We sell hand tools to jewellery makers and hobby shops, and need a small pair of needle-nose pliers with a built-in cutter for soft wire. One person uses it one-handed at the bench, for hours at a time, to hold chain, open and close jump rings, bend loops and trim wire.

1. It must hold chain and wire from 0.3 mm thick without the work sliding out of the jaws.
2. The jaws reach at least 25 mm beyond the joint. Each tip is at most 2 mm wide and 2.5 mm thick.
3. A squeeze of 120 N gives at least 150 N at the tips.
4. It cuts soft copper, silver and gold wire up to 1 mm, anywhere along the cutter, with no more than 100 N of squeeze.
5. An occasional squeeze of 200 N, on work at the tips or in the cutter, must not bend or crack anything.
6. It opens by itself in any position, to at least 14 mm between the tips. Closing it empty takes no more than 5 N at the grips.
7. Open, it measures no more than 90 mm across the grips, for small hands.
8. Rings are opened by twisting, so the tips may rock sideways by no more than 0.3 mm in all.
9. If someone pulls the handles apart with 50 N, nothing may bend or come loose.
10. Closed, it is at most 140 mm long. The head is then at most 15 mm wide and 8 mm thick, so that it doesn't hide the work. The mass is at most 70 g.
11. It lives on a dry indoor bench and is held in damp hands. An occasional wipe with oil is acceptable.
12. The grips are soft, dark and not shiny. A red mark that can't wear off or peel shows that the tool belongs to our soft-wire range.
13. We need 200,000 a year.

The designer's answer:

**Levers before shapes**

I put the middle of the hand 60 mm behind the pivot and the tips 39 mm in front. The ratio is 60/39 = 1.54, so 120 N at the grips gives 185 N at the tips and 200 N gives 308 N.

I estimate that 1 mm soft copper needs 250 N at a cutting edge. A cutter at the tips would take 250/1.54 = 162 N of squeeze, which is over the limit. The cutter therefore goes next to the joint, from 8.4 to 17.3 mm ahead of the pivot. At its outer end, the worst place, the ratio is 3.5 and the squeeze about 72 N.

The opening angle has a window. The tips need about 21 degrees to stand 14 mm apart, and the grips pass 90 mm at about 33 degrees. I choose 25 degrees.

**A joint in a thin head**

In a box joint one half passes through the other, so three layers share the head. At the full 8 mm allowed, each is 2.7 mm, and a 2 mm deep countersink leaves only 0.7 mm of straight hole. One half must also be closed round the other. A lap joint has two layers: in a 7 mm head each plate is about 3.5 mm, and the halves simply stack.

A flush rivet joins them. The rear half is fast on its 4 mm step; the front half turns on its 4.98 mm shank with 0.02 mm of running play. The worst shear comes from 200 N on hard work at the heel of the cutter: 200 × 60/8.4 = 1,430 N, plus the hand's 200 N, or 1,630 N. On the 4 mm step that is 130 MPa, which low-carbon heading steel C10C can take.

Twisting a ring tries to tilt the plates on each other. They run on ground pads 12.4 mm across, with 0.02 mm of end float. A shoulder on the rivet rests on the rear plate, so setting the rivet can't clamp the joint.

**Stopping the opening**

A shoulder in the front half's recess swings in a notch of the rear plate and meets the plate's toe at 25 degrees. Pulling the handles with 50 N gives 50 × 60/7 = 430 N on a face of about 0.85 × 3.3 mm, or 150 MPa. The notch weakens the rear plate, so that plate gets the smaller rivet hole. The notch's floor runs round the pivot at 5.25 mm, which leaves an even 3.25 mm wall.

**Jaws that hold and cut**

Each jaw is a half cone ending in a tip 1.8 mm wide and 2.3 mm thick. Teeth run straight across the face, at 0.9 mm pitch and 0.3 mm depth, with roots rounded to 0.25 mm. Those of one jaw sit half a pitch from those of the other and mesh with 0.09 mm to spare in the closing direction, so 0.3 mm wire is caught even if it lies in a groove. Plain lands at the tips meet first.

The cutter is a pair of 70 degree wedges that meet edge to edge. Each edge is set back 0.01 mm, so the tips close before the edges do. A pocket 1.2 mm deep in each jaw takes the offcut.

With 308 N at the very tip, the nose is most stressed about 4 mm behind it: roughly 670 MPa on the back and 490 MPa at the tooth roots. The round roots raise the latter about 2.6 times, to 1,300 MPa. A tip of 1.5 × 2.1 mm with sharp grooves, 0.1 mm deeper, would bring 1,080 and 780 MPa, and the sharp roots would multiply the 780 several times. That rules out soft steel. C45 at 50 HRC yields at about 1,400 MPa. The neck, 4.7 mm wide and 6.6 mm thick, stays under 500 MPa.

**Opening by itself**

A coil spring in the joint would take thickness from the plates. A single leaf on one handle would have to take the whole stroke, about 8.7 mm. With 32 mm of free length, 0.5 mm strip would strain by 1.5 × 0.5 × 8.7/32² = 0.64%, about where hard spring strip yields. Two crossed leaves take 4.4 mm each, or 0.32%, and about 0.46% with preload.

Only 12 mm of each leaf shows. If only that part could bend, over about 10 mm up to the crossing, the strain would be 3%. So each leaf is pinned 24 mm and more behind the grip's mouth, and bends in a channel with 0.3 mm of play.

The leaves are 301 stainless strip, 4 mm wide. They cross 17 mm behind the pivot, where the tongue of one passes through the notch of the other, so they can't slip apart. Each of a leaf's two bends is made 2.5 degrees sharper than it sits, which is 1.9 mm at the tip. At 0.75 N/mm, and allowing for the leaf's slant, the leaves press with about 2 N, or 33 N mm about the pivot. A handle's weight gives about 10 N mm.

**Soft grips over a moving spring**

Dipping the finished handles would fill the space in which the leaves bend. I mould a separate sleeve in two shots of TPE: a red inner layer round a bowed core, then a matte black layer that stops 3.4 mm short of the mouth. The red band is solid material, so it can't peel. The bore is 0.5 mm smaller than the tang, and the tang's bow locks the sleeve.

**Making 400,000 halves**

Blanking from plate would leave the conical jaws and the tapered tangs to be machined. Drop forging gives both, and one pair of dies serves both halves. It asks for a parting in the middle plane, 7 degrees of draft on the tang and round corners. The recess, stop, holes, teeth, cutter and leaf seat are then milled and drilled. After hardening, the fitting faces are ground and the halves blackened.

The rivet is cold headed and ground. The leaves are stamped and bent, with inner bend radii of five thicknesses.

The only bought parts are four grooved pins, ISO 8746, 1.4 × 3 mm. They hold the leaves in drilled holes, so the hardened tang needs no welding.

**Putting it together**

Lay the rear half down, recess up, and the front half across it. Insert the rivet from the front and spin its tail into the rear countersink. Pin the fork leaf to its seat, hook the tongue leaf into it and pin that. Warm the sleeves and push them along the tangs over the leaf roots. Oil the joint.

**Check against the brief**

One need of a tool held for hours is missed: room for skin between the closed grips. The model that follows doesn't have the wider bow of the tangs asked for below, and must have it before it is released.

1. Holding 0.3 mm wire: the teeth catch it, as they close to 0.09 mm; slipping is to be tested.
2. Jaws: met, with 30.4 mm beyond the joint and tips of 1.8 × 2.3 mm.
3. Tip force: met, 185 N.
4. Cutting: to be tested; estimated at 72 N at the worst place.
5. 200 N squeeze: to be tested. The stresses worked out so far are below yield, but a full squeeze at the very tip brings the tooth roots to about 1,300 of their 1,400 MPa. That leaves little to spare, so the test must show whether they crack when such squeezes are repeated. The cutter's pockets end in sharp inside corners, which no sum covers yet: they need a radius in the model, and their stress worked out, before release.
6. Opening: met when new, 16.9 mm between the tips, with 33 N mm of spring against 10 N mm of weight. Long use isn't shown: each stroke takes the leaves from about 0.14% to 0.46% strain, and their fatigue has to be worked out. Closing effort: to be tested; estimated at 2.5 N.
7. Span: met, 80 mm.
8. Rocking: to be tested; estimated at 0.19 mm.
9. Pulling apart: met, 150 MPa on the stop, or about 220 MPa with the pull at the very ends of the grips, against a yield of about 1,400 MPa.
10. Size and mass: met, 126.3 mm long, head 13.6 × 7 mm, about 61 g.
11. Damp hands: to be tested. The blackened steel depends on its film of oil.
12. Grip and mark: met, with a soft, matte black outer layer and a band that is red right through.
13. Volume: the processes suit it. The head needs much milling and grinding, which is not costed.

Some weak spots remain. The edges are no harder than the body, so steel wire will dent them. The rivet holes lie 1.31 and 1.36 diameters from the nearest edge, under the usual 1.5; a 3.5 mm step would cure the rear one but raise the shear stress by 30%. As drawn, the rear plate has at least 9.3 mm² of steel on each side of its hole, which carries the rivet's load at 1,630/(2 × 9.3) = 88 MPa, far below yield. The running play of 0.02 mm leaves little room for error in grinding, so the tolerances of hole, shank and end float must be settled first. The mouths of the grips close to about 2.3 mm apart and could nip skin. That I don't accept: the tangs must bow further out behind the neck, until the closed mouths clear a fold of skin. The gap has to be worked out within the 10 mm left in the span, and the leaves refitted to it.

design.py (build123d, millimetres) builds the pieces and their assembly, and ends with product, the parts list, where each made piece names the folder of its shop programs. Its other words: bodies: what moves as one, the first standing still; joins: how the copies of a body hold; joints: a tree, each at 0 in the pose drawn; after: joints that move first; flexible: thin and springy; stops: copies that meet at the end of a range; order: each copy with the way it comes from, and how far; show: about six seconds of the product at work; stands: false if it is held, hung or bolted down; set: formed after fitting; along: threaded on before the wire is fixed; bends: pressed aside as the other moves; limbs: a latch, tab or flap that bends as part of its piece; yearly: how many are made in a year; spec: the ratings, loads, sizes and flows of such a product.

FILE: design.py
"""Miniature needle-nose pliers with a side cutter for soft wire, two leaf springs and two-layer grips."""
from math import radians, sin, tan

from build123d import *


# Each half has its pivot at the origin, its jaw along +X with the face on y = 0, and its joint plate above z = 0.
OPEN = 25  # between the jaws at rest, where the springs hold the stop shut
FAR = 100  # beyond any piece

# Head
HEAD_W, PLATE_R, RECESS_D = 13.6, 8.6, 17.5
HEEL_R, TOE_R = 5, 1.5  # corners of the plate
HEAD_T = 7
JOINT_GAP = 0.02  # all the end float of the joint
PAD_R, PAD_H = 6.2, 0.15  # ground face on which the plates run
NECK_R, CORNER_R = 1.5, 1.25  # inside corners that the end mill leaves

# Opening stop: a shoulder in the front half's recess meets the toe of the rear plate, which is notched for it
STOP_ANGLE, STOP_R, STOP_W = 12, 6.4, 2.2
TOE_NOTCH_R = 5.25  # the floor of the notch runs round the pivot, so that the wall of the hole is even

# Jaw: an elliptical cone that runs out into the flats of the head
JAW_L, APEX_X, TIP_R, BACK_TAPER = 39, 47.5, 0.5, 0.21
FLANK_TAPER = 0.135  # through the thickness
TOOTH_PITCH, TOOTH_DEPTH, TEETH = 0.9, 0.4, 23
TOOTH_R = 0.25  # rounds the roots, which makes the grooves 0.1 shallower
CREST = 0.1  # the teeth reach this far into the other jaw's grooves

# Cutter: a wedge near the front face, with a pocket for the offcut behind it
CUTTER_START, CUTTER_END, BEVEL_W = 8.4, 17.3, 2.4
EDGE_ANGLE, EDGE_LAND, RELIEF_W = 70, 0.1, 1.2
EDGE_SET = 0.01  # behind the tip's land: the tips meet first, the edges once the jaws spring

# Neck and tang as forged: rows of x, middle y, width, thickness
NECK_Y, WAIST_X, KNEE_X = -2, -15.5, -18
DRAFT, TANG_R = 7, 1.2
NECK = [(-9.5, -4.4, 7, 8), (-13, -4.2, 6.4, 7.8), (WAIST_X, -3.8, 5.8, 6.6), (KNEE_X, -4.2, 6.4, 6)]
TANG = [NECK[-1], (-26, -7.7, 6.2, 5.7), (-35, -11.6, 6, 5.5), (-44, -15.4, 5.6, 5.4), (-53, -18.6, 5, 5.2),
        (-62, -20, 4.5, 5), (-71, -19.7, 4.2, 4.8), (-80, -18.3, 4, 4.5)]  # inside the grip
SEAT_ANGLE = 24  # flat on the inner side of the tang, for the leaf
SEAT_L, SEAT_R = 38.5, 5  # its length and run-out

# Shouldered rivet; it and both halves are ground wherever they fit or run on each other
FAST_D, RUN_D = 4, 5  # holes in the rear and the front half: the notched plate has the smaller one
RUN_PLAY, RIVET_HEAD_D = 0.02, 8

# Leaves: a root pinned to the seat, a shank that bends inside the grip, an elbow, and the arm that shows
LEAF_T, ELBOW_BEND, PRONG_L = 0.5, 9, 2.2
LEAF_W, TONGUE_W, NOTCH_W = 4, 1.4, 2.2
LEAF_BEND_R, LEAF_CORNER_R = 2.5, 0.25
LEAF_SETBACK = 28  # from the knee to the root's bend
ROOT_L, ROOT_BEND, SHANK_L = 10, 4.5, 19.5
LEAF_PRELOAD = 2.5  # degrees that each bend of a free leaf is bent further than it sits
LEAF_PLAY = 0.3  # round the leaf, in the grip's channel

# Grooved pins ISO 8746, 1.4 x 3, two through each root
PIN_D, PIN_L, PIN_HEAD_D, PIN_HEAD_H = 1.4, 3, 2.4, 0.8
PIN_XS, ROOT_HOLE_D = (-3, -8), 1.5

GRIP_STRETCH = 0.5  # the bore is this much smaller than the tang
MOUTH_X, STEP_X, BAND_R, GRIP_R = -24.8, -28.2, 0.5, 0.4
GRIP_T = 11
GRIP_FULLNESS = 3  # of the oval section; 1/3 is an ellipse
GRIP_DRAFT = 1
# Rows of x, middle y, width, thickness
BAND = [(MOUTH_X, -6.5, 11.2, 10), (STEP_X, -8.1, 11.4, 10)]
GRIP = [(STEP_X, -8.1, 12.6, GRIP_T), (-36, -12, 12.4, GRIP_T), (-44, -15.7, 12, GRIP_T), (-52, -18.6, 11.6, GRIP_T),
        (-60, -20, 11, GRIP_T), (-68, -20, 10.6, 10.8), (-75, -19.1, 10.4, 10.6), (-80, -18.2, 10, 10.2),
        (-83.3, -17.7, 8.2, 8.4), (-86, -17.4, 4.8, 4.8), (-87.3, -17.3, 1.5, 1.5)]
CORE = [(STEP_X, -8.1, 10.2, 8.6), (-36, -12, 9.8, 8.6), (-44, -15.7, 9.2, 8.4), (-52, -18.6, 8.8, 8.2),
        (-60, -20, 8.2, 8.2), (-68, -20, 7.8, 8), (-75, -19.1, 7.6, 7.8), (-79.5, -18.3, 7.2, 7.4),
        (-82.3, -17.8, 6, 6), (-84.2, -17.5, 3.6, 3.6), (-85.2, -17.4, 1.4, 1.4)]  # under the outer grip

WEDGE_SLOPE = tan(radians(EDGE_ANGLE / 2))
EDGE_Z = HEAD_T / 2 - BEVEL_W * WEDGE_SLOPE - EDGE_LAND / 2
RELIEF_Z = EDGE_Z - EDGE_LAND / 2 - RELIEF_W * WEDGE_SLOPE  # foot of the wedge in the pocket
TIP_LAND_X = CUTTER_END + (TEETH - 0.75) * TOOTH_PITCH
FRONT_TEETH, REAR_TEETH = CUTTER_END, CUTTER_END + TOOTH_PITCH / 2  # first groove of each jaw
# The two faces of the stop, each along +X in its own half
STOP = Rot(Z=STOP_ANGLE)
TOE = Rot(Z=-STOP_ANGLE - OPEN)

SEAT = Pos(KNEE_X, NECK_Y) * Rot(Z=SEAT_ANGLE)
LEAF_PLACE = SEAT * Pos(-LEAF_SETBACK, 0)
PIN_PLACES = [LEAF_PLACE * Pos(x, LEAF_T) * Rot(X=-90) for x in PIN_XS]
# Shank and arm start where their bends end, in the middle of the strip
BEND_CENTRE = Pos(0, LEAF_BEND_R + LEAF_T / 2)
SHANK = Pos(0, LEAF_T / 2) * BEND_CENTRE * Rot(Z=ROOT_BEND) * BEND_CENTRE.inverse()
ARM = SHANK * Pos(SHANK_L, 0) * BEND_CENTRE * Rot(Z=ELBOW_BEND) * BEND_CENTRE.inverse()
# The two arms cross on the line that halves the opening
ARM_SLOPE = radians(OPEN / 2 + SEAT_ANGLE + ROOT_BEND + ELBOW_BEND)
CROSSING = -(Rot(Z=OPEN / 2) * LEAF_PLACE * ARM).position.Y / sin(ARM_SLOPE)
SHOULDER = CROSSING - LEAF_T / 2 * tan(ARM_SLOPE)  # where each leaf bears on the other
ARM_L = SHOULDER + PRONG_L


def nose_section(x):
    """Half axes of the jaw's cone at x: across the jaw, and through its thickness."""
    return BACK_TAPER * (APEX_X - x), FLANK_TAPER * (APEX_X - x)


def forged_section(x, y, width, thick, less):
    """Upper half of a forged section, with draft and round corners."""
    with BuildSketch() as section:
        with Locations((y, 0)):
            Trapezoid(width - less, (thick - less) / 2, 90 - DRAFT, align=(Align.CENTER, Align.MIN))
        fillet(section.vertices().group_by(Axis.Y)[-1], TANG_R)
    return Plane.YZ.offset(x) * section.face()


def forged_tang(less=0):
    """Upper half of neck and tang as they leave the die, or so much less in width and thickness."""
    with BuildPart() as tang:
        loft([forged_section(*row, less) for row in NECK], ruled=True)
        loft([forged_section(*row, less) for row in TANG])
        x, y = TANG[-1][:2]
        end = split(forged_section(*TANG[-1], less), Plane.XZ.offset(-y), Keep.BOTTOM, mode=Mode.PRIVATE)
        revolve(end.face(), Axis((x, y, 0), (0, 0, 1)), 180)
    return tang.part


def head():
    """Joint plate and jaw, at full thickness."""
    with BuildPart() as part:
        with BuildSketch() as outline:
            Circle(PLATE_R)
            Rectangle(2 * PLATE_R, HEAD_W, mode=Mode.INTERSECT)
            with Locations((0, -CREST)):
                Rectangle(JAW_L, HEAD_W / 2 + CREST, align=Align.MIN)
            with Locations((0, NECK_Y)):
                Rectangle(PLATE_R + 2 * NECK_R, HEAD_W / 2 + NECK_Y, align=Align.MAX)
            fillet(outline.vertices().group_by(Axis.Y)[-1].sort_by(Axis.X)[0], HEEL_R)
            fillet(outline.vertices().group_by(Axis.Y)[0].sort_by(Axis.X)[-1], TOE_R)
            fillet(outline.vertices().sort_by_distance((-PLATE_R, NECK_Y))[0], NECK_R)
        extrude(amount=HEAD_T / 2, both=True)
        for x in (WAIST_X, JAW_L):
            with BuildSketch(Plane.YZ.offset(x)):
                Ellipse(*nose_section(x))
        loft(mode=Mode.INTERSECT)
        fillet(part.faces().sort_by(Axis.X)[-1].edges().sort_by(Axis.Y)[1:], TIP_R)
    return part.part


def make_half(hole_d, first_groove, front_side, recess):
    """Both halves are one forging; front_side says which of its faces lies to the front, and recess is the recess's outline."""
    with BuildPart() as half:
        add(forged_tang())
        mirror(about=Plane.XY)
        # Machined faces, sides and leaf seat run out into the forged tang
        seat_end, seat_out = ((SEAT * Pos(-SEAT_L - SEAT_R, y)).position for y in (0, 2 * SEAT_R))
        with BuildSketch() as kept:
            Polygon((0, NECK_Y), SEAT.position, seat_end, seat_out, (-FAR, 0), (-FAR, -FAR),
                    (WAIST_X, -FAR), (WAIST_X, -HEAD_W / 2), (0, -HEAD_W / 2), align=None)
            fillet(kept.vertices().sort_by_distance(seat_end)[0], SEAT_R)
        extrude(amount=HEAD_T / 2, both=True, mode=Mode.INTERSECT)
        with Locations(PIN_PLACES):
            Hole(PIN_D / 2, HEAD_T)
        add(head())
        # Recess for the other half's plate, its pad, and the rivet's hole
        with BuildSketch(Plane.XY.offset(JOINT_GAP / 2 + PAD_H)):
            add(recess)
        extrude(amount=-HEAD_T, mode=Mode.SUBTRACT)
        with Locations((0, 0, JOINT_GAP / 2)):
            Cylinder(PAD_R, PAD_H, align=(Align.CENTER, Align.CENTER, Align.MIN))
        with Locations((0, 0, HEAD_T / 2)):
            CounterSinkHole(hole_d / 2, RIVET_HEAD_D / 2, counter_sink_angle=90)
        # Teeth: 90 degree grooves with round roots across the face, and the land on which the jaws close
        with BuildSketch() as teeth:
            with Locations([(first_groove + k * TOOTH_PITCH, -CREST) for k in range(TEETH)]):
                RegularPolygon(TOOTH_DEPTH, 4)
            fillet(teeth.vertices().group_by(Axis.Y)[-1], TOOTH_R)
            with Locations((TIP_LAND_X, 0)):
                Rectangle(JAW_L, TOOTH_DEPTH, align=(Align.MIN, Align.MAX))
        extrude(amount=HEAD_T, both=True, mode=Mode.SUBTRACT)
        # Cutter: bevel, land, rear flank and pocket
        section = [(-PLATE_R, HEAD_T / 2), (BEVEL_W, HEAD_T / 2), (EDGE_SET, EDGE_Z + EDGE_LAND / 2), (EDGE_SET, EDGE_Z - EDGE_LAND / 2),
                   (RELIEF_W, RELIEF_Z), (RELIEF_W, -HEAD_T / 2), (-PLATE_R, -HEAD_T / 2)]
        with BuildSketch(Plane.YZ.offset(CUTTER_START)):
            with BuildLine():
                Polyline([(y, front_side * z) for y, z in section], close=True)
            make_face()
        extrude(amount=CUTTER_END - CUTTER_START, mode=Mode.SUBTRACT)
    return half.part


def make_front_half():
    """The stop's shoulder stands in its recess, at the root of the jaw."""
    with BuildSketch() as recess:
        Circle(RECESS_D / 2)
        with Locations(STOP * Pos(STOP_R, 0)):
            Rectangle(PLATE_R, STOP_W, align=(Align.MIN, Align.MAX), mode=Mode.SUBTRACT)
        fillet(recess.vertices().sort_by(Axis.Y)[-1], CORNER_R)
    return make_half(RUN_D, FRONT_TEETH, 1, recess.sketch)


def make_rear_half():
    """The stop's shoulder swings in a notch of its plate."""
    with BuildSketch() as recess:
        Circle(RECESS_D / 2)
    with BuildPart() as half:
        add(make_half(FAST_D, REAR_TEETH, -1, recess.sketch))
        with BuildSketch() as notch:
            Polygon((RECESS_D / 2, RELIEF_W), (0, RELIEF_W), (0, 0), (TOE * Pos(2 * PLATE_R, 0)).position, align=None)
            Circle(TOE_NOTCH_R, mode=Mode.SUBTRACT)
            fillet(notch.vertices().sort_by(Axis.X)[:2], CORNER_R)
        extrude(amount=HEAD_T, mode=Mode.SUBTRACT)
        fillet(half.edges().filter_by(Axis.Z).sort_by_distance((TOE * Pos(PLATE_R, 0, HEAD_T / 4)).position)[0], CORNER_R)
    return half.part


def make_rivet():
    """As set, flush at both ends: the shoulder bears on the rear half, so the front half stays free."""
    top, rim, run, fast = HEAD_T / 2, RIVET_HEAD_D / 2, (RUN_D - RUN_PLAY) / 2, FAST_D / 2
    with BuildPart() as rivet:
        with BuildSketch(Plane.XZ):
            Polygon((0, -top), (rim, -top), (run, -top + rim - run), (run, JOINT_GAP / 2),
                    (fast, JOINT_GAP / 2), (fast, top - rim + fast), (rim, top), (0, top), align=None)
        revolve()
    return rivet.part


def make_grooved_pin():
    """As driven: its ridges are squeezed into the hole."""
    with BuildPart() as pin:
        with BuildSketch(Plane.XZ):
            with BuildLine():
                TangentArc((0, PIN_HEAD_H), (PIN_HEAD_D / 2, 0), tangent=(1, 0))
                Polyline((PIN_HEAD_D / 2, 0), (PIN_D / 2, 0), (PIN_D / 2, -PIN_L), (0, -PIN_L), (0, PIN_HEAD_H))
            make_face()
        revolve()
    return pin.part


def make_leaf(gaps):
    """The root lies on y = 0 and its bend begins at the origin; gaps: middle and width of each cut into the tip."""
    with BuildPart() as leaf:
        with BuildSketch():
            with BuildLine():
                root = Line((-ROOT_L, LEAF_T / 2), (0, LEAF_T / 2))
                bend = JernArc(root @ 1, root % 1, LEAF_BEND_R + LEAF_T / 2, ROOT_BEND)
                shank = PolarLine(bend @ 1, SHANK_L, ROOT_BEND)
                elbow = JernArc(shank @ 1, shank % 1, LEAF_BEND_R + LEAF_T / 2, ELBOW_BEND)
                PolarLine(elbow @ 1, ARM_L, ROOT_BEND + ELBOW_BEND)
            trace(line_width=LEAF_T)
        extrude(amount=LEAF_W / 2, both=True)
        with Locations([Plane.XZ * Pos(x, 0) for x in PIN_XS]):
            Hole(ROOT_HOLE_D / 2)
        for z, width in gaps:
            with Locations(ARM * Pos(SHOULDER, 0, z)):
                Box(2 * PRONG_L, 2 * LEAF_T, width, align=(Align.MIN, Align.CENTER, Align.CENTER), mode=Mode.SUBTRACT)
        tip = leaf.edges().filter_by(lambda e: e.center().X > SHANK_L + SHOULDER / 2 and abs(e.length - LEAF_T) < 1e-4)
        fillet(tip, LEAF_CORNER_R)
    return leaf.part


def make_fork_leaf():
    return make_leaf([(0, NOTCH_W)])


def make_tongue_leaf():
    return make_leaf([(side * (LEAF_W + TONGUE_W) / 2, LEAF_W) for side in (1, -1)])


def oval_body(rows, mouth_r=0):
    """Upper half of a smooth body of full oval sections."""
    with BuildPart() as body:
        for x, y, width, thick in rows:
            peak = thick / 2 * (1 + 1 / (3 * GRIP_FULLNESS))
            foot, shoulder = width / 2, width / 2 - peak * tan(radians(GRIP_DRAFT))
            with BuildSketch(Plane.YZ.offset(x)):
                with BuildLine():
                    arch = Bezier((y - foot, 0), (y - shoulder, peak), (y + shoulder, peak), (y + foot, 0),
                                  weights=[1, GRIP_FULLNESS, GRIP_FULLNESS, 1])
                    Line(arch @ 1, arch @ 0)
                make_face()
        loft()
        if mouth_r:
            fillet(body.faces().sort_by(Axis.X)[-1].edges().sort_by(Axis.Z)[-1], mouth_r)
    return body.part


def grip_bore():
    """Upper half of the room in a grip: for the tang, a channel in which the leaf bends freely, and a groove for the pins' heads."""
    legs = (ARM * Pos(PRONG_L, 0), SHANK * Pos(SHANK_L, 0), SHANK, Pos(-ROOT_L - LEAF_PLAY, LEAF_T / 2))
    roof = [(leg * Pos(0, LEAF_T / 2 + LEAF_PLAY)).position for leg in legs]
    with BuildPart() as bore:
        add(forged_tang(GRIP_STRETCH))
        with BuildSketch(LEAF_PLACE):
            Polygon((-ROOT_L - LEAF_PLAY, 0), (LEAF_SETBACK, 0), *roof, align=None)
        extrude(amount=LEAF_W / 2 + LEAF_PLAY)
        with Locations(LEAF_PLACE * Pos(-ROOT_L, 0)):
            Box(ROOT_L + SHANK_L / 2, LEAF_T + PIN_HEAD_H, PIN_HEAD_D / 2, align=Align.MIN)
    return bore.part


def make_inner_grip():
    """A soft sleeve, stretched over the whole tang and locked by its bow; its mouth is the red band."""
    with BuildPart() as grip:
        add([oval_body(BAND, BAND_R), oval_body(CORE)])
        add(grip_bore(), mode=Mode.SUBTRACT)
        mirror(about=Plane.XY)
    return grip.part


def make_outer_grip():
    """A soft, matte layer over the inner grip, up to the step of its band."""
    with BuildPart() as grip:
        add(oval_body(GRIP, GRIP_R))
        add(oval_body(CORE), mode=Mode.SUBTRACT)
        mirror(about=Plane.XY)
    return grip.part


FRONT = Pos(Z=GRIP_T / 2)
REAR = FRONT * Rot(Z=-OPEN) * Rot(X=180)

if __name__ == "__main__":
    pin, inner_grip, outer_grip = make_grooved_pin(), make_inner_grip(), make_outer_grip()
    assembly = Compound(children=[
        FRONT * make_front_half(),  # Front half-1
        REAR * make_rear_half(),  # Rear half-1
        REAR * make_rivet(),  # Rivet-1
        FRONT * LEAF_PLACE * make_fork_leaf(),  # Fork leaf-1
        REAR * LEAF_PLACE * make_tongue_leaf(),  # Tongue leaf-1
        *[side * place * pin for side in (FRONT, REAR) for place in PIN_PLACES],  # Grooved pin
        *[side * inner_grip for side in (FRONT, REAR)],  # Inner grip
        *[side * outer_grip for side in (FRONT, REAR)],  # Outer grip
    ])

# Of each handle: its place, half, leaf, pins, inner and outer grip
HANDLES = [(FRONT, "Front half-1", "Fork leaf-1", ["Grooved pin-1", "Grooved pin-2"], "Inner grip-1", "Outer grip-1"),
           (REAR, "Rear half-1", "Tongue leaf-1", ["Grooved pin-3", "Grooved pin-4"], "Inner grip-2", "Outer grip-2")]
FRONT_LEVER, REAR_LEVER = ([half, leaf, *pins, inner, outer] for _, half, leaf, pins, inner, outer in HANDLES)
BENT = {"fork": ROOT_BEND, "tongue": ROOT_BEND}

product = {
    "name": "Miniature needle-nose pliers",
    "yearly": 200000,
    "pieces": {
        "Front half": {"folder": "front_half", "material": "steel C45", "finish": "blackened steel"},
        "Rear half": {"folder": "rear_half", "material": "steel C45", "finish": "blackened steel"},
        "Rivet": {"folder": "rivet", "material": "cold-heading steel C10C", "finish": "blackened steel", "set": True},
        "Fork leaf": {"folder": "fork_leaf", "material": "stainless spring steel 301", "finish": "stainless steel", "flexible": True},
        "Tongue leaf": {"folder": "tongue_leaf", "material": "stainless spring steel 301", "finish": "stainless steel", "flexible": True},
        "Grooved pin": {"bought": "grooved pin 1.4 x 3, round head, steel, ISO 8746", "material": "mild steel", "finish": "zinc steel", "grams": 0.05},
        "Inner grip": {"folder": "inner_grip", "material": "TPE", "finish": "#d0142c plastic"},
        "Outer grip": {"folder": "outer_grip", "material": "TPE", "finish": "#28292b plastic"},
    },
    "bodies": {"rear": [*REAR_LEVER, "Rivet-1"], "front": FRONT_LEVER},  # the fixed leg carries the rivet
    "joins": [["Rivet-1", "Rear half-1", "stake"],  # spun over into the countersink
              *[join for _, half, _, pins, inner, outer in HANDLES
                for join in (*([pin, half, "press"] for pin in pins), [inner, half, "press"], [outer, inner, "overmould"])]],
    # 0 is the rest pose: the leaves press the rear half's toe against the front half's shoulder.
    "joints": [{"name": "squeeze", "type": "hinge", "on": "rear", "moves": "front", "at": FRONT.position, "axis": [0, 0, -1],
                "range": [0, OPEN], "after": BENT}],
    "stops": [{"joint": "squeeze", "at": at, "between": ["Front half-1", "Rear half-1"]} for at in (0, OPEN)],
    # A leaf bends along its whole length; its elbow lands on the seat, and the arm then bends on over it.
    "limbs": [{"name": name, "of": leaf, "box": [[SHANK.position.X, -1, -LEAF_W], [FAR, FAR, LEAF_W]],
               "at": (side * LEAF_PLACE * SHANK).position, "axis": [0, 0, way], "range": [0, ROOT_BEND]}
              for name, leaf, side, way in (("fork", "Fork leaf-1", FRONT, -1), ("tongue", "Tongue leaf-1", REAR, 1))],
    "bends": [["Fork leaf-1", "Tongue leaf-1"], ["Tongue leaf-1", "Fork leaf-1"]],
    "order": [
        {"put": ["Rear half-1"]},
        {"put": ["Front half-1"], "from": [0, 0, 1], "travel": 15},
        {"put": ["Rivet-1"], "from": [0, 0, 1], "travel": 12},
        # The second leaf's tongue is hooked into the fork, and its root is pressed down on the seat
        *[{"put": copies, "from": (side * SEAT).y_axis.direction, "travel": 5} for side, _, leaf, pins, _, _ in HANDLES for copies in ([leaf], pins)],
        # The outer grip is moulded on the inner one; the warm sleeve is then pushed along the bow of the tang
        *[step for _, half, _, _, inner, outer in HANDLES for step in (
            {"group": f"grip of {half}", "steps": [{"put": [inner]}, {"put": [outer], "from": [-1, 0, 0], "travel": 70}]},
            {"put": [f"@grip of {half}"], "along": half})],
    ],
    "show": [{"move": {"squeeze": OPEN, **BENT}, "seconds": 1.5}, {"move": {"squeeze": 0, "fork": 0, "tongue": 0}, "seconds": 1.5}] * 2,
    "stands": False,  # held in the hand
    "spec": {"size": [126, 80, None], "grams": 61, "loads": [{"joint": "squeeze", "newtons": 200}]},
}
